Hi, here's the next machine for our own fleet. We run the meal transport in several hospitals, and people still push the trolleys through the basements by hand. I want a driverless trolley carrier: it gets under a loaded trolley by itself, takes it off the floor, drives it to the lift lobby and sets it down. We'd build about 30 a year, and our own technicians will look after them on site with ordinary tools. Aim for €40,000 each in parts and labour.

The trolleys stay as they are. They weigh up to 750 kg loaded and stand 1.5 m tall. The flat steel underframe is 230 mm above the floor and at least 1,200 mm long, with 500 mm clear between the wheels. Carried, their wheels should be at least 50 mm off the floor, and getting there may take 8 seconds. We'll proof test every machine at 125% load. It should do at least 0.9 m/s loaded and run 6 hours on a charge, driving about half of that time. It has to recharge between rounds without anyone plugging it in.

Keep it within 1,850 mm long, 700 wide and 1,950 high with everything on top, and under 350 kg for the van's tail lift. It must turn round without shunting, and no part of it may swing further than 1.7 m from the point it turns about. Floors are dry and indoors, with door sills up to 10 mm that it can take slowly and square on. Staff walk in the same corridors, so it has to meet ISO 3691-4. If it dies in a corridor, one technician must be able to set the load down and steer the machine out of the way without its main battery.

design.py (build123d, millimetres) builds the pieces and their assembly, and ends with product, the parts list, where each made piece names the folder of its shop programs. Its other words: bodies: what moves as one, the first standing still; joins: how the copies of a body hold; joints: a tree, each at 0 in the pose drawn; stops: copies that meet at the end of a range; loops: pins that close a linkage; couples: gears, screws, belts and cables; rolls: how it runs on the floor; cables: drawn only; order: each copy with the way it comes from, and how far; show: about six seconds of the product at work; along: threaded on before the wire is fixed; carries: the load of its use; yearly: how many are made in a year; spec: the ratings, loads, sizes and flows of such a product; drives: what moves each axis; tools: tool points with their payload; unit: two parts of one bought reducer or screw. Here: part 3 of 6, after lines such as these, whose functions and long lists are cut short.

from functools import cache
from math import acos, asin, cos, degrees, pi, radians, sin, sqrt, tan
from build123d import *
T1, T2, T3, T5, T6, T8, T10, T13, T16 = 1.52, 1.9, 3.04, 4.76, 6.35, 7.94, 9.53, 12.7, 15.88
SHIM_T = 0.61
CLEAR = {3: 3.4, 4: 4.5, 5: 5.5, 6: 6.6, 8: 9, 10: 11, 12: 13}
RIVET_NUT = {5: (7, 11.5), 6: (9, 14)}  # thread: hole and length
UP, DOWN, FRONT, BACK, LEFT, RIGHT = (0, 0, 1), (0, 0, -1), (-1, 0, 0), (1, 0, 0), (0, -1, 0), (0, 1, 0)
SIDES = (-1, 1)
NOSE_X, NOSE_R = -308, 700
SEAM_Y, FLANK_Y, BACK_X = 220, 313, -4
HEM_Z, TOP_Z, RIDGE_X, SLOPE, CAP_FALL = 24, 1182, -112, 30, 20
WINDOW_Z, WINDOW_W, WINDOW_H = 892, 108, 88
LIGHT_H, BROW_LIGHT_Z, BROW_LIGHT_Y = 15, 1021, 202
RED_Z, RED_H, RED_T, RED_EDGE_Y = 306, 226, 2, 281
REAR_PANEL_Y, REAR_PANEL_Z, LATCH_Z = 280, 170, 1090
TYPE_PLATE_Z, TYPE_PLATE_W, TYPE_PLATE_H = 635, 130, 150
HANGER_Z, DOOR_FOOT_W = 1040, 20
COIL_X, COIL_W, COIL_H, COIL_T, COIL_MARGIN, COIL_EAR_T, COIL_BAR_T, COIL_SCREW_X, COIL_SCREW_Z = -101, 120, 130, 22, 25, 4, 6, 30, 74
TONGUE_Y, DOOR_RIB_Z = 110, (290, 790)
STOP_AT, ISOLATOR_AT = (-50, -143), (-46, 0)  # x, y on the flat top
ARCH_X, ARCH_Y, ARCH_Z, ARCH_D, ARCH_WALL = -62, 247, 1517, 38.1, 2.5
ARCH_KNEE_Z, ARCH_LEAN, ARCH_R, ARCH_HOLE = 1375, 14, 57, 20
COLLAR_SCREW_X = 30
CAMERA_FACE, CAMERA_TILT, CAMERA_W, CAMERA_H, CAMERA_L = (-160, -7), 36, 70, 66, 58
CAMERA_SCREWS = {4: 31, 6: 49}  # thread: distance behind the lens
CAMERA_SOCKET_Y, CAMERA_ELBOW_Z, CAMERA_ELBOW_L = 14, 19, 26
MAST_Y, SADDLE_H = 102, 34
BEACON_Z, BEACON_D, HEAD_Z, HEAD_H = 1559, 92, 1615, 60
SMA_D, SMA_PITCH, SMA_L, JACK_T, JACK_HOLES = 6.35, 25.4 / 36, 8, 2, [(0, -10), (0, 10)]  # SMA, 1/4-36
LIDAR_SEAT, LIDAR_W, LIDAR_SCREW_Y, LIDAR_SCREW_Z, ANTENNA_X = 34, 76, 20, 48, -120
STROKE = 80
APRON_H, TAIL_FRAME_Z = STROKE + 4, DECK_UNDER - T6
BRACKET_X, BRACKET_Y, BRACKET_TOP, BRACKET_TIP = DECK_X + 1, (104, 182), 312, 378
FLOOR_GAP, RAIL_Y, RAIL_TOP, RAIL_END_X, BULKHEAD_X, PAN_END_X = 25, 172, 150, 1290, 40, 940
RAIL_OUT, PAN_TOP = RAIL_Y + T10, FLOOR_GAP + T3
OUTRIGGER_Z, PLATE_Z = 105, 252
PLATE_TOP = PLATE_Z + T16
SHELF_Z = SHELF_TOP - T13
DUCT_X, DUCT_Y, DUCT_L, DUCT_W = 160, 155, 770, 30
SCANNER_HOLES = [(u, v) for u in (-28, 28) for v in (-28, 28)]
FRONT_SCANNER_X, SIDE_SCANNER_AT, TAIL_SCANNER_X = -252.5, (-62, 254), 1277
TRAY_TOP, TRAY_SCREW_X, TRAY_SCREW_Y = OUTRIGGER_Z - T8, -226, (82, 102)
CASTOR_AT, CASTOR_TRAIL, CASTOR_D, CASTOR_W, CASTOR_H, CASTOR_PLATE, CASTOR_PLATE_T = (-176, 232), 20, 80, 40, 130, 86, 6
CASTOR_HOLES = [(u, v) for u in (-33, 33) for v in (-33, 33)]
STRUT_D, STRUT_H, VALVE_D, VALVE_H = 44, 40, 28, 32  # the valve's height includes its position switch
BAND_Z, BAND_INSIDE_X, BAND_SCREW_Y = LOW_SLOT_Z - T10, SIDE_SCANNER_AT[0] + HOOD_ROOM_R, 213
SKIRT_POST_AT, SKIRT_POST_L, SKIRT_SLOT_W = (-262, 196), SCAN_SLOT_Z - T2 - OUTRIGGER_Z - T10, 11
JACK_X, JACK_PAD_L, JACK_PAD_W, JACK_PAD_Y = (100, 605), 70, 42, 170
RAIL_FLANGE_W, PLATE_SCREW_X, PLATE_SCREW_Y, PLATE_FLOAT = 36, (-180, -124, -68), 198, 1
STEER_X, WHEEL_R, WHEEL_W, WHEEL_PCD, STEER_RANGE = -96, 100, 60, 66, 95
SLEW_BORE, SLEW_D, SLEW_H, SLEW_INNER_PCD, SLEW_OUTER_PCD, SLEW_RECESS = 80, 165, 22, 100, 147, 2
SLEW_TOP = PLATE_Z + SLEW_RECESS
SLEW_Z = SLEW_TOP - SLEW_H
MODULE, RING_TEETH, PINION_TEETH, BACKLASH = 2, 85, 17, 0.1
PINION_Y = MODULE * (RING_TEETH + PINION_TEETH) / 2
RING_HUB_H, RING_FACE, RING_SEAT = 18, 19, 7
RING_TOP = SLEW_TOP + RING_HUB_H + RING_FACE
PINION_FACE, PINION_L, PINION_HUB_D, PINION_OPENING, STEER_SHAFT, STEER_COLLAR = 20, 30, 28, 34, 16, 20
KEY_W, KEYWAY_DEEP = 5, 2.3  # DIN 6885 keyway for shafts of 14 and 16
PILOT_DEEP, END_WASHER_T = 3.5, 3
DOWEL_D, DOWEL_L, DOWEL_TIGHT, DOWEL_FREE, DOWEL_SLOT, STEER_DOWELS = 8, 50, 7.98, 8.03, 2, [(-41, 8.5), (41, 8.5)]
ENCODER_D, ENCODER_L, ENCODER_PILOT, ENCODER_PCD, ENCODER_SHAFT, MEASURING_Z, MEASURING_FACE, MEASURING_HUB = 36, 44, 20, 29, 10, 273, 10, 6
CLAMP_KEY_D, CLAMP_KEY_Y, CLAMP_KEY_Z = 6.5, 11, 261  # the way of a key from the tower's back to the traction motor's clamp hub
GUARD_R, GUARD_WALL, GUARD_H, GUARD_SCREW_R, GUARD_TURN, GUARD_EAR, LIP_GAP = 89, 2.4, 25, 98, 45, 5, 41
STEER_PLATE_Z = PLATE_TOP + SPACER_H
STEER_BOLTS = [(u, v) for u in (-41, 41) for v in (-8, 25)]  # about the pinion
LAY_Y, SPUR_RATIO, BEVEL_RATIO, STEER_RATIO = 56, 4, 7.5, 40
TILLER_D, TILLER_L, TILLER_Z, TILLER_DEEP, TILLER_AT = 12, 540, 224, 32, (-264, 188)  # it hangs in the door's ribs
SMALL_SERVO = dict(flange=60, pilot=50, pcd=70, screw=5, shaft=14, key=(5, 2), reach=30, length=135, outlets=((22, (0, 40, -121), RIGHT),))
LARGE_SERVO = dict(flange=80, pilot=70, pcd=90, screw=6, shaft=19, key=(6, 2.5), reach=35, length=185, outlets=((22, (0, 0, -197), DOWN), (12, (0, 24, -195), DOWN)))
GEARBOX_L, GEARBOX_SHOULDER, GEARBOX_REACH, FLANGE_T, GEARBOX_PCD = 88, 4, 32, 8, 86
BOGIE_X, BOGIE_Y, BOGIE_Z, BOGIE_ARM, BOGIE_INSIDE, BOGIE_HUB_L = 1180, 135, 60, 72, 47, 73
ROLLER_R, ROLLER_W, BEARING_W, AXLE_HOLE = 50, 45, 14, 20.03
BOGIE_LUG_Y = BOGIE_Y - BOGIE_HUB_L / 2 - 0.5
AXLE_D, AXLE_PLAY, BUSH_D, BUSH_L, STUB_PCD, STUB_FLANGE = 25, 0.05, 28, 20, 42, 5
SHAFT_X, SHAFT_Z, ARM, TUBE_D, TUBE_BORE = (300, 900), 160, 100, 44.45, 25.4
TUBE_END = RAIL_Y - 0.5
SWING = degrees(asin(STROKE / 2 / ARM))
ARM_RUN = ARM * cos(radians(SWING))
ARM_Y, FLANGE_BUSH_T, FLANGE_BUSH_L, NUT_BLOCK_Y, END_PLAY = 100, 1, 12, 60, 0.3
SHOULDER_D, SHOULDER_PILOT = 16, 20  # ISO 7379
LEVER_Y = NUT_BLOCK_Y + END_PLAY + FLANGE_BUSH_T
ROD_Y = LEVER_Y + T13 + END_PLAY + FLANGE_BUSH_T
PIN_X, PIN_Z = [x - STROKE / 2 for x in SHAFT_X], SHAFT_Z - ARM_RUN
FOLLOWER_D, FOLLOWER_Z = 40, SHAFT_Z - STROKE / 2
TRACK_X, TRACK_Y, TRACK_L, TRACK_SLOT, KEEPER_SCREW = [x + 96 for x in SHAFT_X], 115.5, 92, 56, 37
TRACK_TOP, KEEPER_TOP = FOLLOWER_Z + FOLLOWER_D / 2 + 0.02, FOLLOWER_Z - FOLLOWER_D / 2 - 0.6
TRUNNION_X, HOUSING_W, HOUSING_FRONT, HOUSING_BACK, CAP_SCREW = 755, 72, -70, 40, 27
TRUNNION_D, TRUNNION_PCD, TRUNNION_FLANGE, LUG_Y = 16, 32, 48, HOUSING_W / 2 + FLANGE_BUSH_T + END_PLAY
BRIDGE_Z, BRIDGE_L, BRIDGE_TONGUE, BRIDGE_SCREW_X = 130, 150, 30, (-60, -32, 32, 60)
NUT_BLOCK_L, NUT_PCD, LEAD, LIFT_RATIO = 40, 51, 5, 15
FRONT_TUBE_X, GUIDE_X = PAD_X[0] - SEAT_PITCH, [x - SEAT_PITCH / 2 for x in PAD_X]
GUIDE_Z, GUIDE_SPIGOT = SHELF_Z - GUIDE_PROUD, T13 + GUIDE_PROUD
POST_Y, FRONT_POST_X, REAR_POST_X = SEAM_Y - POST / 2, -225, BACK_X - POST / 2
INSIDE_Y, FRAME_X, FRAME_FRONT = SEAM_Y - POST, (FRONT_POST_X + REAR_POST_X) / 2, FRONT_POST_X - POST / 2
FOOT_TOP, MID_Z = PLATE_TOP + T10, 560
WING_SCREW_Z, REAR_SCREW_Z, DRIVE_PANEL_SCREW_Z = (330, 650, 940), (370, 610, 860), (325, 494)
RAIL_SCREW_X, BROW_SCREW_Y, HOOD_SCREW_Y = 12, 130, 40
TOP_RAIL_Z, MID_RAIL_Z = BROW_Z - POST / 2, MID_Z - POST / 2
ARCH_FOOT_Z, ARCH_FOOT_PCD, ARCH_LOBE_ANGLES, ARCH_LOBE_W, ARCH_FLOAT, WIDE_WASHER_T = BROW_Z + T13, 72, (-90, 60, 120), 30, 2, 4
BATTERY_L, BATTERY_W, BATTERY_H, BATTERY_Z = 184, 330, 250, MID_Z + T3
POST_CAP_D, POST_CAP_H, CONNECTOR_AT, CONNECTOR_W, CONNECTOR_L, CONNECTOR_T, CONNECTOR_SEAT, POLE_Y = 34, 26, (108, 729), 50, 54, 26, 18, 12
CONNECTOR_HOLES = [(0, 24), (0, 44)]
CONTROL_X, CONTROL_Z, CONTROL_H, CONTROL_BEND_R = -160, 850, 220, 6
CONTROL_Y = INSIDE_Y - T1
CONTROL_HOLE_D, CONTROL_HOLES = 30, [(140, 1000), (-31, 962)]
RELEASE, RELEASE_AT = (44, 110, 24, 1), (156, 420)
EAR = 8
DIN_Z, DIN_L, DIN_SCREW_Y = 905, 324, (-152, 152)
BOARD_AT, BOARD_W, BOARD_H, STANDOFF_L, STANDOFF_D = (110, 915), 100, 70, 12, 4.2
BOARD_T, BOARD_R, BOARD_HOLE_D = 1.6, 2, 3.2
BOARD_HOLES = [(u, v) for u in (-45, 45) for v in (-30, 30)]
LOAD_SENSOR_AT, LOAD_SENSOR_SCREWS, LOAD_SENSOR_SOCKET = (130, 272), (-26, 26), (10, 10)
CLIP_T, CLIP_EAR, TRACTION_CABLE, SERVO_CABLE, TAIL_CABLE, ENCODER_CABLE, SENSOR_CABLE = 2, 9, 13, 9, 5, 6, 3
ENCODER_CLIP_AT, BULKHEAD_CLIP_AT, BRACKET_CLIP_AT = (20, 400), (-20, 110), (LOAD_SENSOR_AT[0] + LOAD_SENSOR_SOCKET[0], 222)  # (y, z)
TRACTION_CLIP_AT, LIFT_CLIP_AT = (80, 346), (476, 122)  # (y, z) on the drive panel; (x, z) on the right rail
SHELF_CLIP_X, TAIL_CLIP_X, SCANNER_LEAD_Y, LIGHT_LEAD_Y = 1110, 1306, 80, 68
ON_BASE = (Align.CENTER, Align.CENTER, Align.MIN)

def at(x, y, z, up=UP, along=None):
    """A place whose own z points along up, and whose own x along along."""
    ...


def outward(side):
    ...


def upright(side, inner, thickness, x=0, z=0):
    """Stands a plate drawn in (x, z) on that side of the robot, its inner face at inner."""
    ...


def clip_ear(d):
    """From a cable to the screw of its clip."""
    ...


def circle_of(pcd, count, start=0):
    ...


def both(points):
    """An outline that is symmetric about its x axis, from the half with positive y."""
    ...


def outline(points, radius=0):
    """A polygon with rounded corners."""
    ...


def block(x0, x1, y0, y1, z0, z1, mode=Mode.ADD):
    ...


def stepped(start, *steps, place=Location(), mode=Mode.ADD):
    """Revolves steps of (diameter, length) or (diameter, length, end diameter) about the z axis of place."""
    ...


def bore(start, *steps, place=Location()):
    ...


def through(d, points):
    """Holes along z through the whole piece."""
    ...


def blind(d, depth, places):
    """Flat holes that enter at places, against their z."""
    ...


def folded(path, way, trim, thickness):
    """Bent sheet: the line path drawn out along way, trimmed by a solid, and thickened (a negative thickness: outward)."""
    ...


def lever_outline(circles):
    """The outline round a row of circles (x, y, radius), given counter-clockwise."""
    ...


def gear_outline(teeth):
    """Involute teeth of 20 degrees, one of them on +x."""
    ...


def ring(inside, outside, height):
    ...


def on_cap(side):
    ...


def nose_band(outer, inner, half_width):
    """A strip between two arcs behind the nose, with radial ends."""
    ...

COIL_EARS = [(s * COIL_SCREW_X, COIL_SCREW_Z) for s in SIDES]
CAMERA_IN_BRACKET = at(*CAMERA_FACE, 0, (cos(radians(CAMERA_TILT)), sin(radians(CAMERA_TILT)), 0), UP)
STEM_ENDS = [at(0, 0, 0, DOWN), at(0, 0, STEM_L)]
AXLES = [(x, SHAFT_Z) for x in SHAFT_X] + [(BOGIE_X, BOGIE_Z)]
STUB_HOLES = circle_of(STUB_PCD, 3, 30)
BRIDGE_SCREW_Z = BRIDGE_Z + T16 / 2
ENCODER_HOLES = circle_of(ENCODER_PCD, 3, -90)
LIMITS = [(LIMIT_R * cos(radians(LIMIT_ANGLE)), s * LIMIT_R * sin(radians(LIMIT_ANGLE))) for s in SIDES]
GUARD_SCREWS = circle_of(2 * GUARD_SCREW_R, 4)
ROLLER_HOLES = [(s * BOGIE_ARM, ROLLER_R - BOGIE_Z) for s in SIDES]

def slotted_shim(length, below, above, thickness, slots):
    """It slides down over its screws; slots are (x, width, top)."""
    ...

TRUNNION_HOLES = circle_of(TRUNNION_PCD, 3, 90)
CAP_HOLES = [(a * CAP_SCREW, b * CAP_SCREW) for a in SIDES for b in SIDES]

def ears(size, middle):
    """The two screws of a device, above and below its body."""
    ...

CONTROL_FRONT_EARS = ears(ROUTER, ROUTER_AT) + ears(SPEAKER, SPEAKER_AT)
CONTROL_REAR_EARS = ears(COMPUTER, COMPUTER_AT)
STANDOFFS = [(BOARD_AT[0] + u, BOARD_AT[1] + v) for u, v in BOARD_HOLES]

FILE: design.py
@cache
def make_control_panel():
    with BuildLine(Plane.XY.offset(CONTROL_Z)) as plan:
        FilletPolyline(*both([(FRAME_X + 24, CONTROL_Y), (CONTROL_X, CONTROL_Y)]), radius=CONTROL_BEND_R + T5)
    with BuildPart() as trim:
        Box(1000, 1000, 3000)
    face = lambda points: [at(CONTROL_X, y, z, FRONT) for y, z in points]
    with BuildPart() as panel:
        add(folded(plan.line, (0, 0, CONTROL_H), trim.part, T5))
        blind(CLEAR[5], T5, [at(FRAME_X + a * RAIL_SCREW_X, s * CONTROL_Y, TOP_RAIL_Z, outward(s)) for s in SIDES for a in SIDES])
        blind(4, T5, face(CONTROL_FRONT_EARS + CONTROL_REAR_EARS + [(y, DIN_Z) for y in DIN_SCREW_Y]))
        blind(STANDOFF_D, T5, face(STANDOFFS))
        blind(CONTROL_HOLE_D, T5, face(CONTROL_HOLES))
    return panel.part


@cache
def make_panel_shim():
    """Fills the room that lets the folded control panel down between the welded rails."""
    return slotted_shim(2 * RAIL_SCREW_X + 20, 13, 13, T1, [(s * RAIL_SCREW_X, CLEAR[5], CLEAR[5] / 2) for s in SIDES])


@cache
def make_lamp_board():
    with BuildPart() as board:
        with BuildSketch():
            RectangleRounded(BOARD_W, BOARD_H, BOARD_R)
        extrude(amount=BOARD_T)
        through(BOARD_HOLE_D, BOARD_HOLES)
    return board.part


# ================================================================ standard parts
def key_socket(across, top, depth):
    with BuildSketch(Plane.XY.offset(top)) as hexagon:
        RegularPolygon(across / 2, 6, major_radius=False)
    extrude(hexagon.sketch, -depth, mode=Mode.SUBTRACT)


@cache
def make_screw(standard, d, length):
    shank = [(d - 1, 0.5, d), (d, length - 0.5)]
    with BuildPart() as screw:
        if standard == "ISO4762":
            stepped(-length, *shank, ({3: 5.5, 4: 7, 5: 8.5, 6: 10, 8: 13, 10: 16, 12: 18}[d], d))
            key_socket({3: 2.5, 4: 3, 5: 4, 6: 5, 8: 6, 10: 8, 12: 10}[d], d, 0.55 * d)
        elif standard == "ISO7380":
            head = {4: 7.6, 5: 9.5, 6: 10.5, 8: 14}[d]
            stepped(-length, *shank, (head, 0.08 * d), (head, 0.25 * d, 0.78 * head), (0.78 * head, 0.22 * d, 0.8 * d))
            key_socket({4: 2.5, 5: 3, 6: 4, 8: 5}[d], 0.55 * d, 0.35 * d)
        elif standard == "ISO10642":
            stepped(-length, shank[0], (d, length - 0.5 - 0.62 * d), (d, 0.62 * d, 2.24 * d))
            key_socket({5: 3, 6: 4}[d], 0, 0.4 * d)
        else:
            stepped(-length, *shank)
            key_socket(d / 2, 0, 0.4 * d)
    return screw.part


@cache
def make_nut(d, across, height):
    with BuildPart() as nut:
        with BuildSketch():
            RegularPolygon(across / 2, 6, major_radius=False)
            Circle(d / 2, mode=Mode.SUBTRACT)
        extrude(amount=height)
    return nut.part


@cache
def make_ring(inside, outside, height):
    return ring(inside, outside, height)


@cache
def make_round(start, *steps, hole=0):
    with BuildPart() as part:
        stepped(start, *steps)
        if hole:
            through(hole, [(0, 0)])
    return part.part


@cache
def make_rivet_nut(d):
    """Set flush; the bulge behind the wall is left off"""
    hole, length = RIVET_NUT[d]
    return make_round(-length, (hole, length), hole=d)


@cache
def make_shoulder_screw(shoulder):
    with BuildPart() as screw:
        stepped(-18, (12, 18), (SHOULDER_D - 0.04, shoulder), (24, 11))
        key_socket(8, shoulder + 11, 6)
    return screw.part


# ================================================================ bought drive parts
@cache
def make_servo_stator(flange, pilot, pcd, screw, shaft, key, reach, length, outlets):
    """The shaft leaves along +z. Behind the winding lie the brake and the encoder, with a keyed socket or the glands of flying leads."""
    winding = 0.58 * length
    with BuildPart() as stator:
        with BuildSketch():
            RectangleRounded(flange, flange, flange / 10)
        extrude(amount=-FLANGE_T)
        with BuildSketch(Plane.XY.offset(-FLANGE_T)):
            RegularPolygon(flange / 2, 4, major_radius=False, rotation=45)
            Rectangle(pcd - 2.4 * screw, pcd - 2.4 * screw, rotation=45, mode=Mode.INTERSECT)
        extrude(amount=FLANGE_T - winding)
        stepped(-length, (flange - 10, 0.2 * length), (flange - 4, 0.8 * length - winding))
        stepped(0, (pilot - 0.05, 3))
        for d, mouth, way in outlets:
            stepped(-18, (d, 18), place=at(*mouth, way))
        through(CLEAR[screw], circle_of(pcd, 4, 45))
        bore(12 - length - 0.1, (shaft + 0.1, length - winding), (0.55 * flange + 1, winding - 28 + 0.2), (shaft + 0.1, 20))
    return stator.part


@cache
def make_servo_rotor(flange, pilot, pcd, screw, shaft, key, reach, length, outlets):
    winding = 0.58 * length
    with BuildPart() as rotor:
        stepped(12 - length, (shaft, length - winding), (0.55 * flange, winding - 28), (shaft, 16 + reach))
        block(0, shaft / 2 + key[1], -key[0] / 2, key[0] / 2, 9, reach - 2)  # DIN 6885 key
    return rotor.part


@cache
def make_planetary_case(flange, pcd, hole, collar=17):
    """The output leaves along +z; a 60 mm servo bolts on behind."""
    with BuildPart() as case:
        with BuildSketch(Plane.XY.offset(-GEARBOX_L)):
            Rectangle(62, 62)
            Circle(38.5, mode=Mode.INTERSECT)
        extrude(amount=24)
        with BuildSketch():
            RectangleRounded(flange, flange, 5)
        extrude(amount=-FLANGE_T)
        stepped(-GEARBOX_L, (60, GEARBOX_L), (SMALL_SERVO["pilot"] - 0.05, 3))
        bore(-GEARBOX_L, (SMALL_SERVO["pilot"], 3.5), (20, 2.4), (28.1, 28.2), (16, 13.8), (44.2, 30.2), (collar + 0.1, 13))
        blind(hole, FLANGE_T, [Pos(*p) for p in circle_of(pcd, 4, 45)])
        blind(5, 14, [at(*p, -GEARBOX_L, DOWN) for p in circle_of(SMALL_SERVO["pcd"], 4, 45)])
        blind(6, 31, [at(10, 31, 12 - GEARBOX_L, RIGHT)])  # a key reaches its clamp hub here
    return case.part


@cache
def make_planetary_input():
    with BuildPart() as sun:
        stepped(-82, (28, 28), (12, 13.5))
        bore(-82, (SMALL_SERVO["shaft"], 25))
        block(0, SMALL_SERVO["shaft"] / 2 + KEYWAY_DEEP, -KEY_W / 2, KEY_W / 2, -82, -57, Mode.SUBTRACT)
    return sun.part


@cache
def make_planetary_output(shaft=14, collar=17):
    with BuildPart() as carrier:
        stepped(-40, (44, 30), (collar, 10 + GEARBOX_SHOULDER), (shaft, GEARBOX_REACH - GEARBOX_SHOULDER))
        block(0, shaft / 2 + KEYWAY_DEEP - 0.3, -KEY_W / 2, KEY_W / 2, GEARBOX_REACH - 22, GEARBOX_REACH - 2)
        blind(5, 13, [Pos(0, 0, GEARBOX_REACH)])
    return carrier.part


# The wheel gearbox is drawn about the steering axis on the floor: a spur stage on top, a bevel stage at the wheel.
WHEEL_AXLE, LAY_SHAFT, HUB_FACE = at(0, 0, WHEEL_R, RIGHT), Pos(0, LAY_Y), -3
WHEEL_HOLES = [WHEEL_AXLE * at(*p, HUB_FACE, DOWN) for p in circle_of(WHEEL_PCD, 5)]
CASE_HOLES = [Pos(*p, SLEW_Z) for p in circle_of(SLEW_INNER_PCD, 8, 22.5)]


@cache
def make_wheel_gearbox_case():
    with BuildPart() as case:
        stepped(10, (80, 23), (146, 21), (70, 16), place=WHEEL_AXLE)
        stepped(WHEEL_R + 20, (44, 82), (96, 14), place=LAY_SHAFT)
        block(-44, 44, 33, 60, WHEEL_R + 40, 203)
        stepped(202, (116, SLEW_Z - 202), (SLEW_BORE - 0.05, 6), (60, RING_TOP - 7 - SLEW_Z - 6))
        bore(9, (50.1, 28.9), (136, 9), (25.1, 18), place=WHEEL_AXLE)
        bore(155, (20, 17.1), (16.1, 33.3), (90, 7.2), place=LAY_SHAFT)
        bore(204.9, (23, 8.2), (16.1, 36.8), (34.1, 33.2), (26, 2))
        blind(6, 16, CASE_HOLES)
        blind(TILLER_D + 0.5, TILLER_DEEP, [at(58 * way[0], 58 * way[1], TILLER_Z, way) for way in (LEFT, FRONT, RIGHT)])  # one of these always faces the doorway
        blind(CLAMP_KEY_D, 30, [at(30, CLAMP_KEY_Y, CLAMP_KEY_Z, BACK)])
    return case.part


@cache
def make_wheel_gearbox_input():
    width, height = LARGE_SERVO["key"]
    with BuildPart() as pinion:
        stepped(205, (22, 8), (16, 37), (34, 33))
        bore(RING_TOP - LARGE_SERVO["reach"] - 1, (LARGE_SERVO["shaft"], 40))
        block(0, LARGE_SERVO["shaft"] / 2 + height + 0.3, -width / 2, width / 2, RING_TOP - LARGE_SERVO["reach"] - 1, RING_TOP, Mode.SUBTRACT)
        blind(CLAMP_KEY_D, 8, [at(17, CLAMP_KEY_Y, CLAMP_KEY_Z, BACK)])  # its clamp screw
    return pinion.part


@cache
def make_wheel_gearbox_layshaft():
    return make_round(156, (15, 16, 18), (16, 33.5), (88, 7))


@cache
def make_wheel_gearbox_output():
    with BuildPart() as hub:
        stepped(HUB_FACE - 9, (39.95, 9), (90, 12.8), (50, 28.2), (134, 8.5), (25, 17.5), place=WHEEL_AXLE)
        blind(8, 12.8, WHEEL_HOLES)
    return hub.part


@cache
def make_drive_rim():
    with BuildPart() as rim:
        stepped(-WHEEL_W / 2, (2 * WHEEL_R - 30, WHEEL_W))
        bore(-WHEEL_W / 2, (150, 15, 140), (40, 12), (140, WHEEL_W / 2 - HUB_FACE, 150))
        through(CLEAR[8], circle_of(WHEEL_PCD, 5))
    return rim.part


@cache
def make_tyre(d, width, core):
    return make_round(-width / 2, (d - 8, 4, d), (d, width - 8), (d, 4, d - 8), hole=core)

@cache
def make_slewing_inner():
    with BuildPart() as race:
        stepped(0, (122, 8), (128, 6), (122, 8))
        bore(0, (SLEW_BORE, SLEW_H))
        through(CLEAR[6], circle_of(SLEW_INNER_PCD, 8, 22.5))
    return race.part


@cache
def make_slewing_outer():
    with BuildPart() as race:
        stepped(0, (SLEW_D, SLEW_H))
        bore(0, (122.2, 7.95), (128.1, 6.1), (122.2, 8))
        for p in circle_of(SLEW_OUTER_PCD, 8, 22.5):
            bore(0, (11, 6.5), (CLEAR[6], SLEW_H), place=Pos(*p))
    return race.part


@cache
def make_roller_core():
    with BuildPart() as core:
        stepped(-ROLLER_W / 2, (74, ROLLER_W))
        bore(-ROLLER_W / 2, (46.99, BEARING_W), (42, ROLLER_W - 2 * BEARING_W), (46.99, BEARING_W))
    return core.part


CASTOR_AXLE = at(CASTOR_TRAIL, 0, CASTOR_D / 2 - CASTOR_H, RIGHT)


@cache
def make_castor_plate():
    """Its hydraulic strut stands up through the seat, with the lock valve, its position switch and their socket on top."""
    with BuildPart() as plate:
        with BuildSketch():
            RectangleRounded(CASTOR_PLATE, CASTOR_PLATE, 8)
        extrude(amount=-CASTOR_PLATE_T)
        stepped(-13, (58, 7))
        stepped(0, (STRUT_D, STRUT_H), (VALVE_D, VALVE_H))
        blind(12, 6, [Pos(0, 0, STRUT_H + VALVE_H)])
        bore(-13, (20.1, 3.9), (30.2, 5.2))
        through(CLEAR[8], CASTOR_HOLES)
    return plate.part


@cache
def make_castor_fork():
    half = CASTOR_W / 2
    with BuildPart() as fork:
        stepped(-21, (56, 7.9), (20, 4.1), (30, 5))
        extrude(Plane.XZ * lever_outline([(-14, -28, 9), (-22, -72, 9), (CASTOR_TRAIL, CASTOR_AXLE.position.Z, 13), (14, -28, 9)]), half + 5, both=True)
        block(CASTOR_TRAIL - CASTOR_D / 2 - 1.5, 70, -half - 0.2, half + 0.2, -CASTOR_H, -25, Mode.SUBTRACT)
        stepped(-half - 7, (12, CASTOR_W + 14), place=CASTOR_AXLE)
        stepped(-72, *[(d, 3) for d in (14, 20) * 6], (14, 3), place=Pos(-30, 0))  # its spring
    return fork.part


NUT_Z = PIN_X[1] - TRUNNION_X
NUT_FACE = NUT_Z - NUT_BLOCK_L / 2


@cache
def make_ball_screw():
    return make_round(-36, (14, 38), (20, HOUSING_BACK - 2), (25, NUT_Z + STROKE + 36 - HOUSING_BACK))


@cache
def make_ball_nut():
    with BuildPart() as nut:
        stepped(-10, (62, 10), (39.95, 41))
        Box(70, 48, 100, mode=Mode.INTERSECT)
        through(25.1, [(0, 0)])
        through(CLEAR[6], circle_of(NUT_PCD, 4, 45))
    return nut.part


@cache
def make_coupling():
    with BuildPart() as coupling:
        stepped(0, (39, 18), *[(d, 2) for d in (32, 37) * 3], (32, 2), (39, 18))
        through(14, [(0, 0)])
        block(0, SMALL_SERVO["shaft"] / 2 + KEYWAY_DEEP, -KEY_W / 2, KEY_W / 2, 0, 24, Mode.SUBTRACT)
    return coupling.part


# ================================================================ bought sensors and electrics
SCANNER_SOCKETS = [*[at(-35, s * 52.5, 26, outward(s)) for s in SIDES], at(-49, 0, 26, FRONT)]  # M12, keyed
ENCODER_SOCKET = at(ENCODER_D / 2, 0, 10 - ENCODER_L, BACK)
ENCODER_REACH = MEASURING_Z + MEASURING_FACE + MEASURING_HUB - PLATE_Z


@cache
def make_encoder_case():
    with BuildPart() as case:
        stepped(-ENCODER_L, (ENCODER_D, ENCODER_L), (ENCODER_PILOT - 0.05, 12))
        bore(-20, (ENCODER_SHAFT + 0.1, 7.95), (14.1, 4.1), (ENCODER_SHAFT + 0.1, 20))
        blind(3, 11, [Pos(*p) for p in ENCODER_HOLES])
        blind(12, 6, [ENCODER_SOCKET])
    return case.part


@cache
def make_measuring_pinion():
    with BuildPart() as pinion:
        extrude(gear_outline(PINION_TEETH), MEASURING_FACE, dir=UP)
        stepped(MEASURING_FACE, (20, MEASURING_HUB))
        through(ENCODER_SHAFT, [(0, 0)])
    return pinion.part


@cache
def make_scanner_body():
    """It looks along +x; the scan plane lies 50.5 over its base."""
    with BuildPart() as body:
        with BuildSketch():
            Circle(52.5)
            Rectangle(49, 105, align=(Align.MAX, Align.CENTER))
        extrude(amount=38)
        block(-60, -49, -60, 60, 0, 38, Mode.SUBTRACT)
        block(49.5, 60, -60, 60, 14, 38, Mode.SUBTRACT)
        blind(5, 9, [at(*p, 0, DOWN) for p in SCANNER_HOLES])
        blind(12, 6, SCANNER_SOCKETS)
    return body.part


@cache
def make_scanner_hood():
    with BuildPart() as hood:
        stepped(38, (78, 32, 86), (96, 8), (96, 2, 90))
        block(49.5, 51, -14, 14, 18, 39.5)  # display
        block(30, 51, -14, 14, 38, 39.5)
    return hood.part


def socket_row(width, height, depth, count, end):
    """The sockets in a device's top (end 1) or bottom (end -1)."""
    return [at((width - 4) / count * (k - (count - 1) / 2), end * height / 2, depth - 13, outward(end)) for k in range(count)]


@cache
def make_device(width, height, depth, sockets, fins=0):
    """A case with a screw ear and a row of keyed sockets above and below, and cooling ribs."""
    with BuildPart() as case:
        with BuildSketch():
            RectangleRounded(width, height, 3)
        extrude(amount=depth)
        with BuildSketch():
            RectangleRounded(min(width, 24), height + 2 * EAR + 12, 4)
        extrude(amount=3)
        through(CLEAR[4], ears((width, height), (0, 0)))
        if fins:
            with Locations((0, 0, depth)), GridLocations((width - 10) / fins, 1, fins, 1):
                Box(3, height - 22, 12, mode=Mode.SUBTRACT)
        with Locations(*[place for end in SIDES for place in socket_row(width, height, depth, sockets, end)]):
            Box(min((width - 4) / sockets - 4, 16), 14, 12, mode=Mode.SUBTRACT)
    return case.part


@cache
def make_brake_release():
    """Behind the door: a key that opens the brakes of wheel and steering, and a button that lets the deck down."""
    depth = RELEASE[2]
    with BuildPart() as release:
        add(make_device(*RELEASE))
        stepped(depth, (22, 3), (14, 3), place=Pos(0, 20))
        stepped(depth, (22, 3), (17, 4), place=Pos(0, -20))
        block(-1, 1, 16, 24, depth, depth + 6, Mode.SUBTRACT)
    return release.part


@cache
def make_din_rail():
    with BuildPart() as rail:  # EN 60715, 35 x 7.5
        half = [(0, 13.5), (6.5, 13.5), (6.5, 17.5), (7.5, 17.5), (7.5, 12.5), (1, 12.5)]
        extrude(Plane.ZY * outline(both(half)), DIN_L / 2, both=True)
        through(CLEAR[4], [(y, 0) for y in DIN_SCREW_Y])
    return rail.part


def terminal_row(width, depth, end):
    count = (width + 8) // 12 if width > 24 else 1
    return [at(12 * k - 6 * (count - 1), end * 38.5, depth - 16) for k in range(count)]


@cache
def make_din_module(width, depth, ports=()):
    with BuildPart() as module:
        block(-width / 2, width / 2, -45, 45, 4, depth)
        block(-width, width, -17.5, 17.5, 6.5, 7.5, Mode.SUBTRACT)
        block(-width, width, -16.8, 16.8, 0, 7, Mode.SUBTRACT)
        for s in SIDES:
            block(-width, width, s * 32, s * 45, depth - 16, depth, Mode.SUBTRACT)
            with Locations(*terminal_row(width, depth, s)):
                Box(8, 8, 12, mode=Mode.SUBTRACT)
        if ports:
            blind(12, 6, [Pos(*p, depth) for p in ports])
    return module.part


BATTERY_POSTS = [(-66, s * 120) for s in SIDES]
CONNECTOR_THREADS = [at(-BATTERY_L / 2, CONNECTOR_AT[0], CONNECTOR_AT[1] + v - BATTERY_Z, FRONT) for _, v in CONNECTOR_HOLES]


@cache
def make_battery():
    with BuildPart() as pack:
        with BuildSketch():
            RectangleRounded(BATTERY_L, BATTERY_W, 8)
        extrude(amount=BATTERY_H)
        for p in BATTERY_POSTS:
            stepped(BATTERY_H, (24, 8), (8, 10), place=Pos(*p))
        block(-BATTERY_L / 2, 14 - BATTERY_L / 2, -55, 55, BATTERY_H - 70, BATTERY_H - 40, Mode.SUBTRACT)  # grip
        blind(4, 9, CONNECTOR_THREADS)
    return pack.part


@cache
def make_post_cap(corner_r):
    """Insulates a battery post with its lug; the square one holds the main fuse."""
    with BuildPart() as cap:
        with BuildSketch():
            RectangleRounded(POST_CAP_D, POST_CAP_D, corner_r)
        extrude(amount=POST_CAP_H)
        chamfer(cap.edges().group_by(Axis.Z)[-1], 2)
        bore(0, (24.5, 8), (8, 12))
    return cap.part


def connector_nose(play, mode):
    block(-20 - play, 20 + play, 0, 14 + play, 5 - play, 20 + play, mode)
    block(4 - play, 10 + play, 0, 14 + play, 20, 23 + play, mode)  # key


@cache
def make_battery_socket():
    with BuildPart() as socket:
        block(-CONNECTOR_W / 2, CONNECTOR_W / 2, 0, CONNECTOR_L, 0, CONNECTOR_T)
        connector_nose(0.1, Mode.SUBTRACT)
        for p in CONNECTOR_HOLES:
            bore(0, (CLEAR[4], CONNECTOR_SEAT), (8, CONNECTOR_T), place=Pos(*p))
    return socket.part


@cache
def make_battery_plug():
    with BuildPart() as plug:
        block(-CONNECTOR_W / 2, CONNECTOR_W / 2, -CONNECTOR_L, 0, 1, CONNECTOR_T - 1)
        connector_nose(0, Mode.ADD)
        block(-16, 16, -40, -32, 1, CONNECTOR_T + 10)  # grip
    return plug.part


@cache
def make_charger():
    with BuildPart() as case:
        block(-68, 68, -190, -26, 0, 52)
        block(-34, 34, -26, 12, 0, 3)
        with Locations((0, -108, 52)), GridLocations(12, 1, 10, 1):
            Box(6, 164, 16, mode=Mode.SUBTRACT)
        through(CLEAR[5], [(s * RAIL_SCREW_X, 0) for s in SIDES])
    return case.part


COIL_FACE = T2 - 0.3
COIL_HOLES = [(u, s * v) for s in SIDES for u, v in COIL_EARS]


@cache
def make_coil():
    """z = 0 is the wing's inner face; its ears lie behind the two bars."""
    with BuildPart() as pad:
        with BuildSketch(Plane.XY.offset(COIL_FACE)):
            RectangleRounded(COIL_W, COIL_H, 12)
        extrude(amount=-COIL_T)
        with BuildSketch(Plane.XY.offset(-COIL_BAR_T)):
            RectangleRounded(2 * COIL_SCREW_X + 20, 2 * COIL_SCREW_Z + 16, 6)
        extrude(amount=-COIL_EAR_T)
        through(CLEAR[4], COIL_HOLES)
    return pad.part


@cache
def make_studded(width, height, face, body, studs, recess=None):
    """A panel instrument: a bezel on the console, a body below it, and M4 studs."""
    with BuildPart() as part:
        with BuildSketch():
            RectangleRounded(width, height, 4)
        extrude(amount=face)
        with BuildSketch():
            RectangleRounded(*body[:2], 3)
        extrude(amount=-body[2])
        for p in studs:
            stepped(-9, (4, 9), place=Pos(*p))
        with Locations((0, 2, face)):
            Box(*recess, 2, mode=Mode.SUBTRACT)
    return part.part


@cache
def make_box(width, height, depth):
    with BuildPart() as part:
        Box(width, height, depth, align=ON_BASE)
    return part.part


BARREL = ((19, 26), (22, 14))  # contact block and M22 barrel of a control device


@cache
def make_key_switch():
    with BuildPart() as switch:
        stepped(-40, *BARREL, (29, 4), (22, 4))
        extrude(Plane.XZ * lever_outline([(0, 8, 3), (0, 15, 7)]), 1.2, both=True)
    return switch.part


@cache
def make_isolator_body():
    with BuildPart() as body:
        block(-26, 26, -34, 34, -62, 0)
        stepped(0, (22, 8), (8, 13))  # neck, and a plunger with 7 of stroke under its knob
        for s in SIDES:
            stepped(-72, (8, 10), place=Pos(0, s * 20))
    return body.part


@cache
def make_mushroom():
    with BuildPart() as knob:
        stepped(0, (32, 2, 40), (40, 4), (40, 4, 26))
        bore(0, (8, 6))
    return knob.part


@cache
def make_grommet():
    """It follows the arch's curve; the arch runs along its own y."""
    with BuildPart() as grommet:
        stepped(-8.2, (ARCH_HOLE + 1.5, 1.5), (ARCH_HOLE, 6.7))  # a lip snaps behind the wall
        through(ARCH_HOLE - 2.5, [(0, 0)])
        with Locations(at(0, 0, -ARCH_D / 2, RIGHT)):
            Cylinder(ARCH_D / 2, ARCH_D, mode=Mode.INTERSECT)
    return grommet.part


@cache
def make_lipped_grommet(hole, wall):
    with BuildPart() as grommet:
        stepped(-wall - 1.5, (hole + 1.5, 1.5), (hole, wall), (hole + 6, 2))
        through(hole - 4, [(0, 0)])
    return grommet.part


@cache
def make_clip(d):
    """The cable runs along its y; its screw lies on +x."""
    with BuildPart() as clip:
        stepped(-6, (d + 2 * CLIP_T - 0.1, 12), place=at(0, 0, d / 2 + CLIP_T, RIGHT))
        block(0, clip_ear(d) + 5, -6, 6, 0, CLIP_T)
        bore(-6, (d + 0.2, 12), place=at(0, 0, d / 2 + CLIP_T, RIGHT))
        through(CLEAR[4], [(clip_ear(d), 0)])
    return clip.part


@cache
def make_spot_lamp():
    with BuildPart() as lamp:
        stepped(-14, (8, 14), (26, 4), (14, 12))
        stepped(12, (44, 14, 72), (72, 18), place=Rot(12, 0, 0))
        bore(40, (60, 5), place=Rot(12, 0, 0))
    return lamp.part


@cache
def make_latch():
    with BuildPart() as latch:
        stepped(-16, (6, 16), (20, 4))
        extrude(Plane.XY.offset(4) * outline([(-9, -52), (9, -52), (9, 12), (-9, 12)], 4), 4)
        block(-6, 6, -22, -10, 8, 13)
    return latch.part


@cache
def make_door_lock():
    with BuildPart() as lock:
        stepped(-12, (6, 12), (22, 2), (22, 3, 16))
        with BuildSketch(Plane.XY.offset(5)):
            RegularPolygon(5, 3)
        extrude(amount=-3, mode=Mode.SUBTRACT)
    return lock.part


LOAD_SENSOR_HOLES = [at(0, dz, 0, DOWN) for dz in LOAD_SENSOR_SCREWS]


@cache
def make_load_sensor():
    with BuildPart() as sensor:
        extrude(outline([(-22, -35), (22, -35), (22, 35), (-22, 35)], 4), 13)
        blind(4, 9, LOAD_SENSOR_HOLES)
        blind(16, 1, [Pos(0, 0, 13)])
        blind(8, 4, [at(*LOAD_SENSOR_SOCKET, 0, DOWN)])
    return sensor.part


CAMERA_HOLES = {d: [at(s * CAMERA_W / 2, 0, back, (s, 0, 0)) for s in SIDES] for d, back in CAMERA_SCREWS.items()}
CAMERA_SOCKET = Pos(0, CAMERA_SOCKET_Y, CAMERA_L)  # M12 x 1


@cache
def make_camera_body():
    with BuildPart() as body:
        with BuildSketch(Plane.XY.offset(7)):
            RectangleRounded(CAMERA_W, CAMERA_H, 5)
        extrude(amount=CAMERA_L - 7)
        for d, places in CAMERA_HOLES.items():
            blind(d, 10, places)
        stepped(0, (12, 8), place=CAMERA_SOCKET)
    return body.part


@cache
def make_camera_plug():
    with BuildPart() as plug:
        stepped(0, (15, CAMERA_ELBOW_Z + 7))
        stepped(0, (13, CAMERA_ELBOW_L, 9), place=at(0, 0, CAMERA_ELBOW_Z, RIGHT))
        bore(0, (12, 9))
    return plug.part


@cache
def make_camera_front():
    with BuildPart() as front:
        with BuildSketch():
            RectangleRounded(CAMERA_W, CAMERA_H, 5)
        extrude(amount=7)
        chamfer(front.edges().group_by(Axis.Z)[0], 2)
        blind(22, 1, [at(0, -9, 0, DOWN)])
        blind(8, 1, [at(x, 20, 0, DOWN) for x in (-18, 0, 18)])
        blind(4, 2, [at(a * (CAMERA_W / 2 - 7), b * (CAMERA_H / 2 - 7), 0, DOWN) for a in SIDES for b in SIDES])
    return front.part


LIDAR_HOLES = [at(LIDAR_W / 2, s * LIDAR_SCREW_Y, LIDAR_SCREW_Z - LIDAR_SEAT, BACK) for s in SIDES]


@cache
def make_lidar_base():
    with BuildPart() as base:
        with BuildSketch():
            RectangleRounded(LIDAR_W, LIDAR_W, 4)
        extrude(amount=HEAD_H - LIDAR_SEAT + 3)
        blind(4, 10, LIDAR_HOLES)
    return base.part


@cache
def make_antenna_jack():
    """Its coaxial lead is crimped on behind the flange."""
    with BuildPart() as jack:
        with BuildSketch():
            SlotOverall(28, 13, rotation=90)
        extrude(amount=JACK_T)
        stepped(-8, (6, 8), (SMA_D, JACK_T + SMA_L))
        through(CLEAR[3], JACK_HOLES)
    return jack.part


@cache
def make_antenna():
    with BuildPart() as antenna:
        stepped(0, (10, 20), (13, 34), (13, 122, 8))
        bore(0, (SMA_D, SMA_L + 1))
    return antenna.part


@cache
def make_light_strip(length):
    return make_box(length, 10, 2)


@cache
def make_brow_strip():
    with BuildPart() as strip:
        extrude(nose_band(8, 10, BROW_LIGHT_Y - 6), 10, dir=UP)
    return strip.part


# ================================================================ where each copy stands (left before right)
def level(side, z, thickness, x=0, y=0):
    """Lays a plate drawn for the right side; on the left it is turned over."""
    return at(x, y, z) if side > 0 else at(x, -y, z + thickness, DOWN)


def facing(way, x, y, z):
    """A place on an upright panel, with its own y up."""
    return at(x, y, z, way, tuple(Vector(UP).cross(Vector(way))))


def on(places, points, z=0, up=UP):
    return [place * at(*p, z, up) for place in places for p in points]


def shifted(places, z):
    return [place * Pos(0, 0, z) for place in places]


def turned_over(places, z):
    return [place * at(0, 0, z, DOWN) for place in places]


HOME = [Location()]
STEER = at(STEER_X, 0, 0)
RING = at(STEER_X, 0, SLEW_TOP, UP, RIGHT)
TRACTION_MOTOR = at(STEER_X, 0, RING_TOP, DOWN)
STEER_GEARBOX = at(STEER_X, PINION_Y, STEER_PLATE_Z + T13, DOWN, RIGHT)
STEER_MOTOR = STEER_GEARBOX * at(0, 0, -GEARBOX_L, UP, FRONT)
PINION_Z = STEER_PLATE_Z + T13 - GEARBOX_SHOULDER - PINION_L
PINION = at(STEER_X, PINION_Y, PINION_Z, UP, RIGHT)
ENCODER = at(STEER_X, -PINION_Y, PLATE_Z)
ACTUATOR = facing(BACK, TRUNNION_X, 0, PIN_Z)
LIFT_GEARBOX = ACTUATOR * Pos(0, 0, HOUSING_FRONT)
LIFT_MOTOR = LIFT_GEARBOX * Pos(0, 0, -GEARBOX_L)
SMALL_HOLES = circle_of(SMALL_SERVO["pcd"], 4, 45)
ROLLERS = [at(BOGIE_X + x, s * BOGIE_Y, ROLLER_R, outward(s)) for s in SIDES for x, _ in ROLLER_HOLES]
ROLLER_BEARINGS = [place * Pos(0, 0, z) for place in ROLLERS for z in (-ROLLER_W / 2, ROLLER_W / 2 - BEARING_W)]
BOGIES = [at(BOGIE_X, s * BOGIE_Y, BOGIE_Z, outward(s)) for s in SIDES]
STUBS = [facing(outward(-s), x, s * RAIL_OUT, z) for x, z in AXLES for s in SIDES]
CASTORS = [at(CASTOR_AT[0], s * CASTOR_AT[1], CASTOR_H) for s in SIDES]
SKIRT_POSTS = [at(SKIRT_POST_AT[0], s * SKIRT_POST_AT[1], OUTRIGGER_Z + T10) for s in SIDES]
PLATE_SCREWS = [at(x, s * PLATE_SCREW_Y, PLATE_TOP) for s in SIDES for x in PLATE_SCREW_X]
SCANNERS = [at(FRONT_SCANNER_X, 0, TRAY_TOP, UP, FRONT), *[at(SIDE_SCANNER_AT[0], s * SIDE_SCANNER_AT[1], OUTRIGGER_Z, DOWN, outward(s)) for s in SIDES],
            at(TAIL_SCANNER_X, 0, TAIL_FRAME_Z, DOWN)]
FOLLOWERS = [at(x + ARM_RUN, s * (ARM_Y + T13), FOLLOWER_Z, outward(s)) for x in SHAFT_X for s in SIDES]
KEEPERS = [at(x, s * (TRACK_Y + T16 / 2), KEEPER_TOP - T10) for x in TRACK_X for s in SIDES]
GUIDES = [at(x, 0, GUIDE_Z) for x in GUIDE_X]
PINS = lambda x, y: [at(x, s * y, PIN_Z, outward(s)) for s in SIDES]
DRIVE_PANEL = lambda way, points: [facing(way, FRAME_FRONT - T6 * (way == FRONT), y, z) for y, z in points]
CONTROL_PANEL = lambda way, points: [facing(way, CONTROL_X + T5 * (way == BACK), y, z) for y, z in points]
BOARD = facing(FRONT, CONTROL_X + T5 - STANDOFF_L, *BOARD_AT)
HOOD = facing(FRONT, FRAME_FRONT, 0, WINDOW_Z)
CHARGER = at(FRAME_X, -SEAM_Y, MID_RAIL_Z, LEFT)
LOAD_SENSOR = facing(BACK, BRACKET_X + T5, *LOAD_SENSOR_AT)
COIL = at(COIL_X, T2 - FLANK_Y, RED_Z, LEFT)
POSTS = [at(FRAME_X + x, y, BATTERY_Z + BATTERY_H) for x, y in BATTERY_POSTS]
CONNECTOR = facing(FRONT, FRAME_X - BATTERY_L / 2, *CONNECTOR_AT)
TYPE_PLATE = facing(BACK, BACK_X + T1, 0, TYPE_PLATE_Z)
CLAMPS = [at(ARCH_X, 0, ARCH_Z, LEFT), at(ARCH_X, MAST_Y, ARCH_Z, LEFT, DOWN)]
CAMERA = CLAMPS[0] * CAMERA_IN_BRACKET
MAST = lambda z: [at(ARCH_X, MAST_Y, z)]
STEM_FACES = [MAST(ARCH_Z + SADDLE_H)[0] * end for end in STEM_ENDS]
JACK = at(ARCH_X + ANTENNA_X, MAST_Y, HEAD_Z, DOWN)
LIDAR_Z = HEAD_Z + HEAD_H + 3
ARCH_FEET = [at(ARCH_X, s * ARCH_Y, ARCH_FOOT_Z, UP, (s, 0, 0)) for s in SIDES]
GUARD = at(STEER_X, 0, PLATE_TOP) * Rot(0, 0, 90 - GUARD_TURN)
TRUNNIONS = [facing(outward(-s), TRUNNION_X, s * (LUG_Y + T10), PIN_Z) for s in SIDES]
COLLAR_HOLES = on([on_cap(s) for s in SIDES], [(s * COLLAR_SCREW_X, 0) for s in SIDES])
CLIPS = {TRACTION_CABLE: [at(FRAME_FRONT, *TRACTION_CLIP_AT, BACK, LEFT)], SERVO_CABLE: [at(LIFT_CLIP_AT[0], RAIL_Y, LIFT_CLIP_AT[1], LEFT)],
         TAIL_CABLE: [at(SHELF_CLIP_X, LIGHT_LEAD_Y, SHELF_Z, DOWN, LEFT), at(SHELF_CLIP_X, SCANNER_LEAD_Y, SHELF_Z, DOWN, RIGHT), at(TAIL_CLIP_X, LIGHT_LEAD_Y, TAIL_FRAME_Z, DOWN, RIGHT)],
         ENCODER_CABLE: [at(FRAME_FRONT, *ENCODER_CLIP_AT, BACK, LEFT)], SENSOR_CABLE: [at(BULKHEAD_X, *BULKHEAD_CLIP_AT, FRONT, DOWN), at(BRACKET_X, *BRACKET_CLIP_AT, FRONT, RIGHT)]}
# The rivet nuts in the tower frame, by what they hold
RIVETS = {
    "drive panel": [at(FRAME_FRONT, s * POST_Y, z, FRONT) for s in SIDES for z in DRIVE_PANEL_SCREW_Z],
    "rear panel": [at(BACK_X, s * POST_Y, z, BACK) for s in SIDES for z in REAR_SCREW_Z],
    "hangers": [at(BACK_X, s * POST_Y, HANGER_Z, BACK) for s in SIDES],
    "battery stop": [at(FRAME_FRONT, s * HOOD_SCREW_Y, MID_RAIL_Z, FRONT) for s in SIDES],
    "hood": [at(FRAME_FRONT, s * HOOD_SCREW_Y, TOP_RAIL_Z, FRONT) for s in SIDES],
    "charger": on([CHARGER], [(s * RAIL_SCREW_X, 0) for s in SIDES]),
    "control panel": [at(FRAME_X + a * RAIL_SCREW_X, s * INSIDE_Y, TOP_RAIL_Z, outward(-s)) for s in SIDES for a in SIDES],
}
STRAP_FEET, LATCHES = [at(FRAME_X, s * POST_Y, MID_Z) for s in SIDES], [facing(BACK, BACK_X, s * POST_Y, LATCH_Z) for s in SIDES]
TONGUE_TURN = degrees(asin(TONGUE_Y / (NOSE_R - T2)))
STOP, ISOLATOR = at(*STOP_AT, TOP_Z), at(*ISOLATOR_AT, TOP_Z)
DIN_AT = {"Safety controller": (-88, 106, 76), "Converter 24 V": (0, 60, 80), "Converter 12 V": (54, 40, 70), "Fuse terminals": (102, 46, 46), "Charge fuse": (135, 17.5, 60)}  # y, width, depth

AT = {
    # chassis
    "Floor pan": [at(0, 0, FLOOR_GAP)],
    "Chassis rail": [upright(s, RAIL_Y, T10) for s in SIDES],
    "Bulkhead": [facing(BACK, BULKHEAD_X, 0, 0)],
    "Cable duct": [at(DUCT_X, DUCT_Y, PAN_TOP)],
    "Front shelf": [at(0, 0, SHELF_Z)],
    "Rear shelf": [at(0, 0, SHELF_Z)],
    "Bogie lug": [upright(s, BOGIE_LUG_Y - T10, T10, BOGIE_X, BOGIE_Z) for s in SIDES],
    "Outrigger": [level(s, OUTRIGGER_Z, T10) for s in SIDES],
    "Castor seat": [level(s, CASTOR_H, T16, *CASTOR_AT) for s in SIDES],
    "Rail flange": [level(s, PLATE_Z - T16, T16) for s in SIDES],
    "Band lug": [level(s, BAND_Z, T10) for s in SIDES],
    "Skirt post": SKIRT_POSTS,
    "Jack pad": [at(x, s * JACK_PAD_Y, FLOOR_GAP - T6) for s in SIDES for x in JACK_X],
    "Rail plug": [at(x, s * RAIL_OUT, PIN_Z, outward(s)) for s in SIDES for x in PIN_X],
    "Drive plate": [at(STEER_X, 0, PLATE_Z)],
    "Drive plate washer": PLATE_SCREWS,
    "Drive plate screw": shifted(PLATE_SCREWS, 2),
    # steered drive
    "Slewing outer ring": [at(STEER_X, 0, SLEW_Z)],
    "Slewing inner ring": [at(STEER_X, 0, SLEW_Z)],
    "Slewing screw": on([at(STEER_X, 0, SLEW_Z)], circle_of(SLEW_OUTER_PCD, 8, 22.5), 6.5, DOWN),
    "Wheel gearbox case": [STEER],
    "Wheel gearbox input": [STEER],
    "Wheel gearbox layshaft": [STEER * LAY_SHAFT],
    "Wheel gearbox output": [STEER],
    "Drive rim": [STEER * WHEEL_AXLE],
    "Drive tyre": [STEER * WHEEL_AXLE],
    "Wheel screw": shifted([STEER * place for place in WHEEL_HOLES], 12),
    "Ring gear": [RING],
    "Ring gear screw": on([RING], circle_of(SLEW_INNER_PCD, 8, 22.5), RING_HUB_H + RING_FACE - RING_SEAT),
    "Steering stop screw": on([RING], LIMITS, RING_HUB_H + RING_FACE),
    "Gear guard": [GUARD],
    "Guard screw": on([GUARD], GUARD_SCREWS, GUARD_EAR),
    "Traction stator": [TRACTION_MOTOR],
    "Traction rotor": [TRACTION_MOTOR],
    "Traction motor screw": on([TRACTION_MOTOR], circle_of(LARGE_SERVO["pcd"], 4, 45), -FLANGE_T, DOWN),
    "Steering spacer": on([at(STEER_X, PINION_Y, PLATE_TOP)], STEER_BOLTS),
    "Steering plate": [at(STEER_X, PINION_Y, STEER_PLATE_Z)],
    "Steering plate screw": on([at(STEER_X, PINION_Y, STEER_PLATE_Z)], STEER_BOLTS, T13),
    "Steering gearbox case": [STEER_GEARBOX],
    "Steering gearbox input": shifted([STEER_MOTOR], GEARBOX_L),
    "Steering gearbox output": [STEER_GEARBOX],
    "Steering stator": [STEER_MOTOR],
    "Steering rotor": [STEER_MOTOR],
    "Steering gearbox screw": on([STEER_GEARBOX], SMALL_HOLES, T13),
    "Servo screw": on([STEER_MOTOR, LIFT_MOTOR], SMALL_HOLES, -FLANGE_T, DOWN) + on([LIFT_GEARBOX], circle_of(GEARBOX_PCD, 4, 45), -FLANGE_T, DOWN),
    "Steering dowel": on([at(STEER_X, PINION_Y, STEER_PLATE_Z + T13 - DOWEL_L)], STEER_DOWELS),
    "Pinion": [PINION],
    "Pinion washer": turned_over([PINION], 0),
    "Pinion screw": turned_over([PINION], -END_WASHER_T),
    "Encoder case": [ENCODER],
    "Encoder shaft": [ENCODER],
    "Encoder screw": on([ENCODER], ENCODER_HOLES, T16),
    "Measuring pinion": [at(STEER_X, -PINION_Y, MEASURING_Z, UP, RIGHT)],
    # bogies and castors
    "Bogie hub": BOGIES,
    "Bogie bush": [place * Pos(0, 0, z) for place in BOGIES for z in (-BOGIE_HUB_L / 2, BOGIE_HUB_L / 2 - BUSH_L)],
    "Bogie plate": [upright(s, y, T6, BOGIE_X, BOGIE_Z) for s in SIDES for y in (BOGIE_Y - BOGIE_INSIDE / 2 - T6, BOGIE_Y + BOGIE_INSIDE / 2)],
    "Roller axle": turned_over(ROLLERS, BOGIE_INSIDE / 2 + T6),
    "Roller core": ROLLERS,
    "Roller tyre": ROLLERS,
    "Roller inner ring": ROLLER_BEARINGS,
    "Roller outer ring": ROLLER_BEARINGS,
    "Roller spacer": shifted(ROLLERS, BEARING_W - ROLLER_W / 2),
    "Roller shim": [place * Pos(0, 0, z) for place in ROLLERS for z in (-BOGIE_INSIDE / 2, ROLLER_W / 2)],
    "End disc": turned_over(ROLLERS, -BOGIE_INSIDE / 2 - T6),

    "Roller screw": turned_over(ROLLERS, -BOGIE_INSIDE / 2 - T6 - T3),
    "Bogie pin": STUBS[4:],
    "Stub axle": STUBS[:4],
    "Axle screw": on(STUBS, STUB_HOLES, -STUB_FLANGE, DOWN),
    "Castor plate": CASTORS,
    "Castor fork": CASTORS,
    "Castor wheel": [place * CASTOR_AXLE for place in CASTORS],
    "Castor screw": on(CASTORS, CASTOR_HOLES, -CASTOR_PLATE_T, DOWN),
    # scanners
    "Scanner body": SCANNERS,
    "Scanner hood": SCANNERS,
    "Scanner tray": [at(0, 0, TRAY_TOP - T5)],
    "Levelling shim": [at(TRAY_SCREW_X, s * sum(TRAY_SCREW_Y) / 2, TRAY_TOP) for s in SIDES],
    "Tray screw": [at(TRAY_SCREW_X, s * y, TRAY_TOP - T5, DOWN) for s in SIDES for y in TRAY_SCREW_Y],
    "Front scanner screw": on(SCANNERS[:1], SCANNER_HOLES, -T5, DOWN),
    "Side scanner screw": on(SCANNERS[1:3], SCANNER_HOLES, -T10, DOWN),
    "Tail scanner screw": on(SCANNERS[3:], SCANNER_HOLES, -T6, DOWN),
    # lift
    "Cross tube": [at(x, 0, SHAFT_Z, RIGHT) for x in SHAFT_X],
    "Tube bush": [at(x, s * (TUBE_END - BUSH_L), SHAFT_Z, outward(s)) for x in SHAFT_X for s in SIDES],
    "Crank arm": [upright(s, ARM_Y, T13, x, SHAFT_Z) * Rot(0, 0, -SWING) for x in SHAFT_X for s in SIDES]
    + [upright(s, LEVER_Y, T13, SHAFT_X[1], SHAFT_Z) * Rot(0, 0, -90 - SWING) for s in SIDES],
    "Tie lever": [upright(s, LEVER_Y, T13, SHAFT_X[0], SHAFT_Z) * Rot(0, 0, -90 - SWING) for s in SIDES],
    "Cam follower": FOLLOWERS,
    "Follower spacer": turned_over(FOLLOWERS, -T13),
    "Follower nut": turned_over(FOLLOWERS, -T13 - T8),
    "Tie rod": [upright(s, ROD_Y, T13, PIN_X[0], PIN_Z) for s in SIDES],
    "Rod bush": [at(x, s * ROD_Y, PIN_Z, outward(s)) for s in SIDES for x in PIN_X],
    "Lever bush": PINS(PIN_X[1], LEVER_Y),
    "Thrust washer": [place for x in PIN_X for place in PINS(x, ROD_Y + T13 + END_PLAY)],
    "Short shoulder screw": PINS(PIN_X[0], LEVER_Y + T13),
    "Long shoulder screw": PINS(PIN_X[1], NUT_BLOCK_Y - SHOULDER_PILOT),
    "Actuator bridge": [at(TRUNNION_X, 0, BRIDGE_Z)],
    "Trunnion lug": [upright(s, LUG_Y, T10, TRUNNION_X, PIN_Z) for s in SIDES],
    "Bridge shim": [upright(s, RAIL_Y - SHIM_T, SHIM_T, TRUNNION_X, BRIDGE_SCREW_Z) for s in SIDES],
    "Bridge screw": [at(TRUNNION_X + u, s * RAIL_OUT, BRIDGE_SCREW_Z, outward(s)) for s in SIDES for u in BRIDGE_SCREW_X],
    "Trunnion bush": turned_over(PINS(TRUNNION_X, HOUSING_W / 2), 0),
    "Trunnion pin": TRUNNIONS,
    "Trunnion screw": on(TRUNNIONS, TRUNNION_HOLES, -STUB_FLANGE, DOWN),
    "Screw housing": [ACTUATOR],
    "Bearing cap": shifted([ACTUATOR], HOUSING_BACK),
    "Cap screw": on([ACTUATOR], CAP_HOLES, HOUSING_BACK + T5),
    "Thrust inner ring": [ACTUATOR * Pos(0, 0, HOUSING_BACK - k * BEARING_W) for k in (1, 2)],
    "Thrust outer ring": [ACTUATOR * Pos(0, 0, HOUSING_BACK - k * BEARING_W) for k in (1, 2)],
    "Lock nut": shifted([ACTUATOR], HOUSING_BACK - 2 * BEARING_W - 6),
    "Ball screw": [ACTUATOR],
    "Ball nut": shifted([ACTUATOR], NUT_FACE),
    "Nut block": shifted([ACTUATOR], NUT_Z),
    "Nut screw": on([ACTUATOR], circle_of(NUT_PCD, 4, 45), NUT_FACE - 10, DOWN),
    "Coupling": shifted([LIFT_GEARBOX], GEARBOX_REACH - 24),
    "Lift gearbox case": [LIFT_GEARBOX],
    "Lift gearbox input": [LIFT_GEARBOX],
    "Lift gearbox output": [LIFT_GEARBOX],
    "Lift stator": [LIFT_MOTOR],
    "Lift rotor": [LIFT_MOTOR],
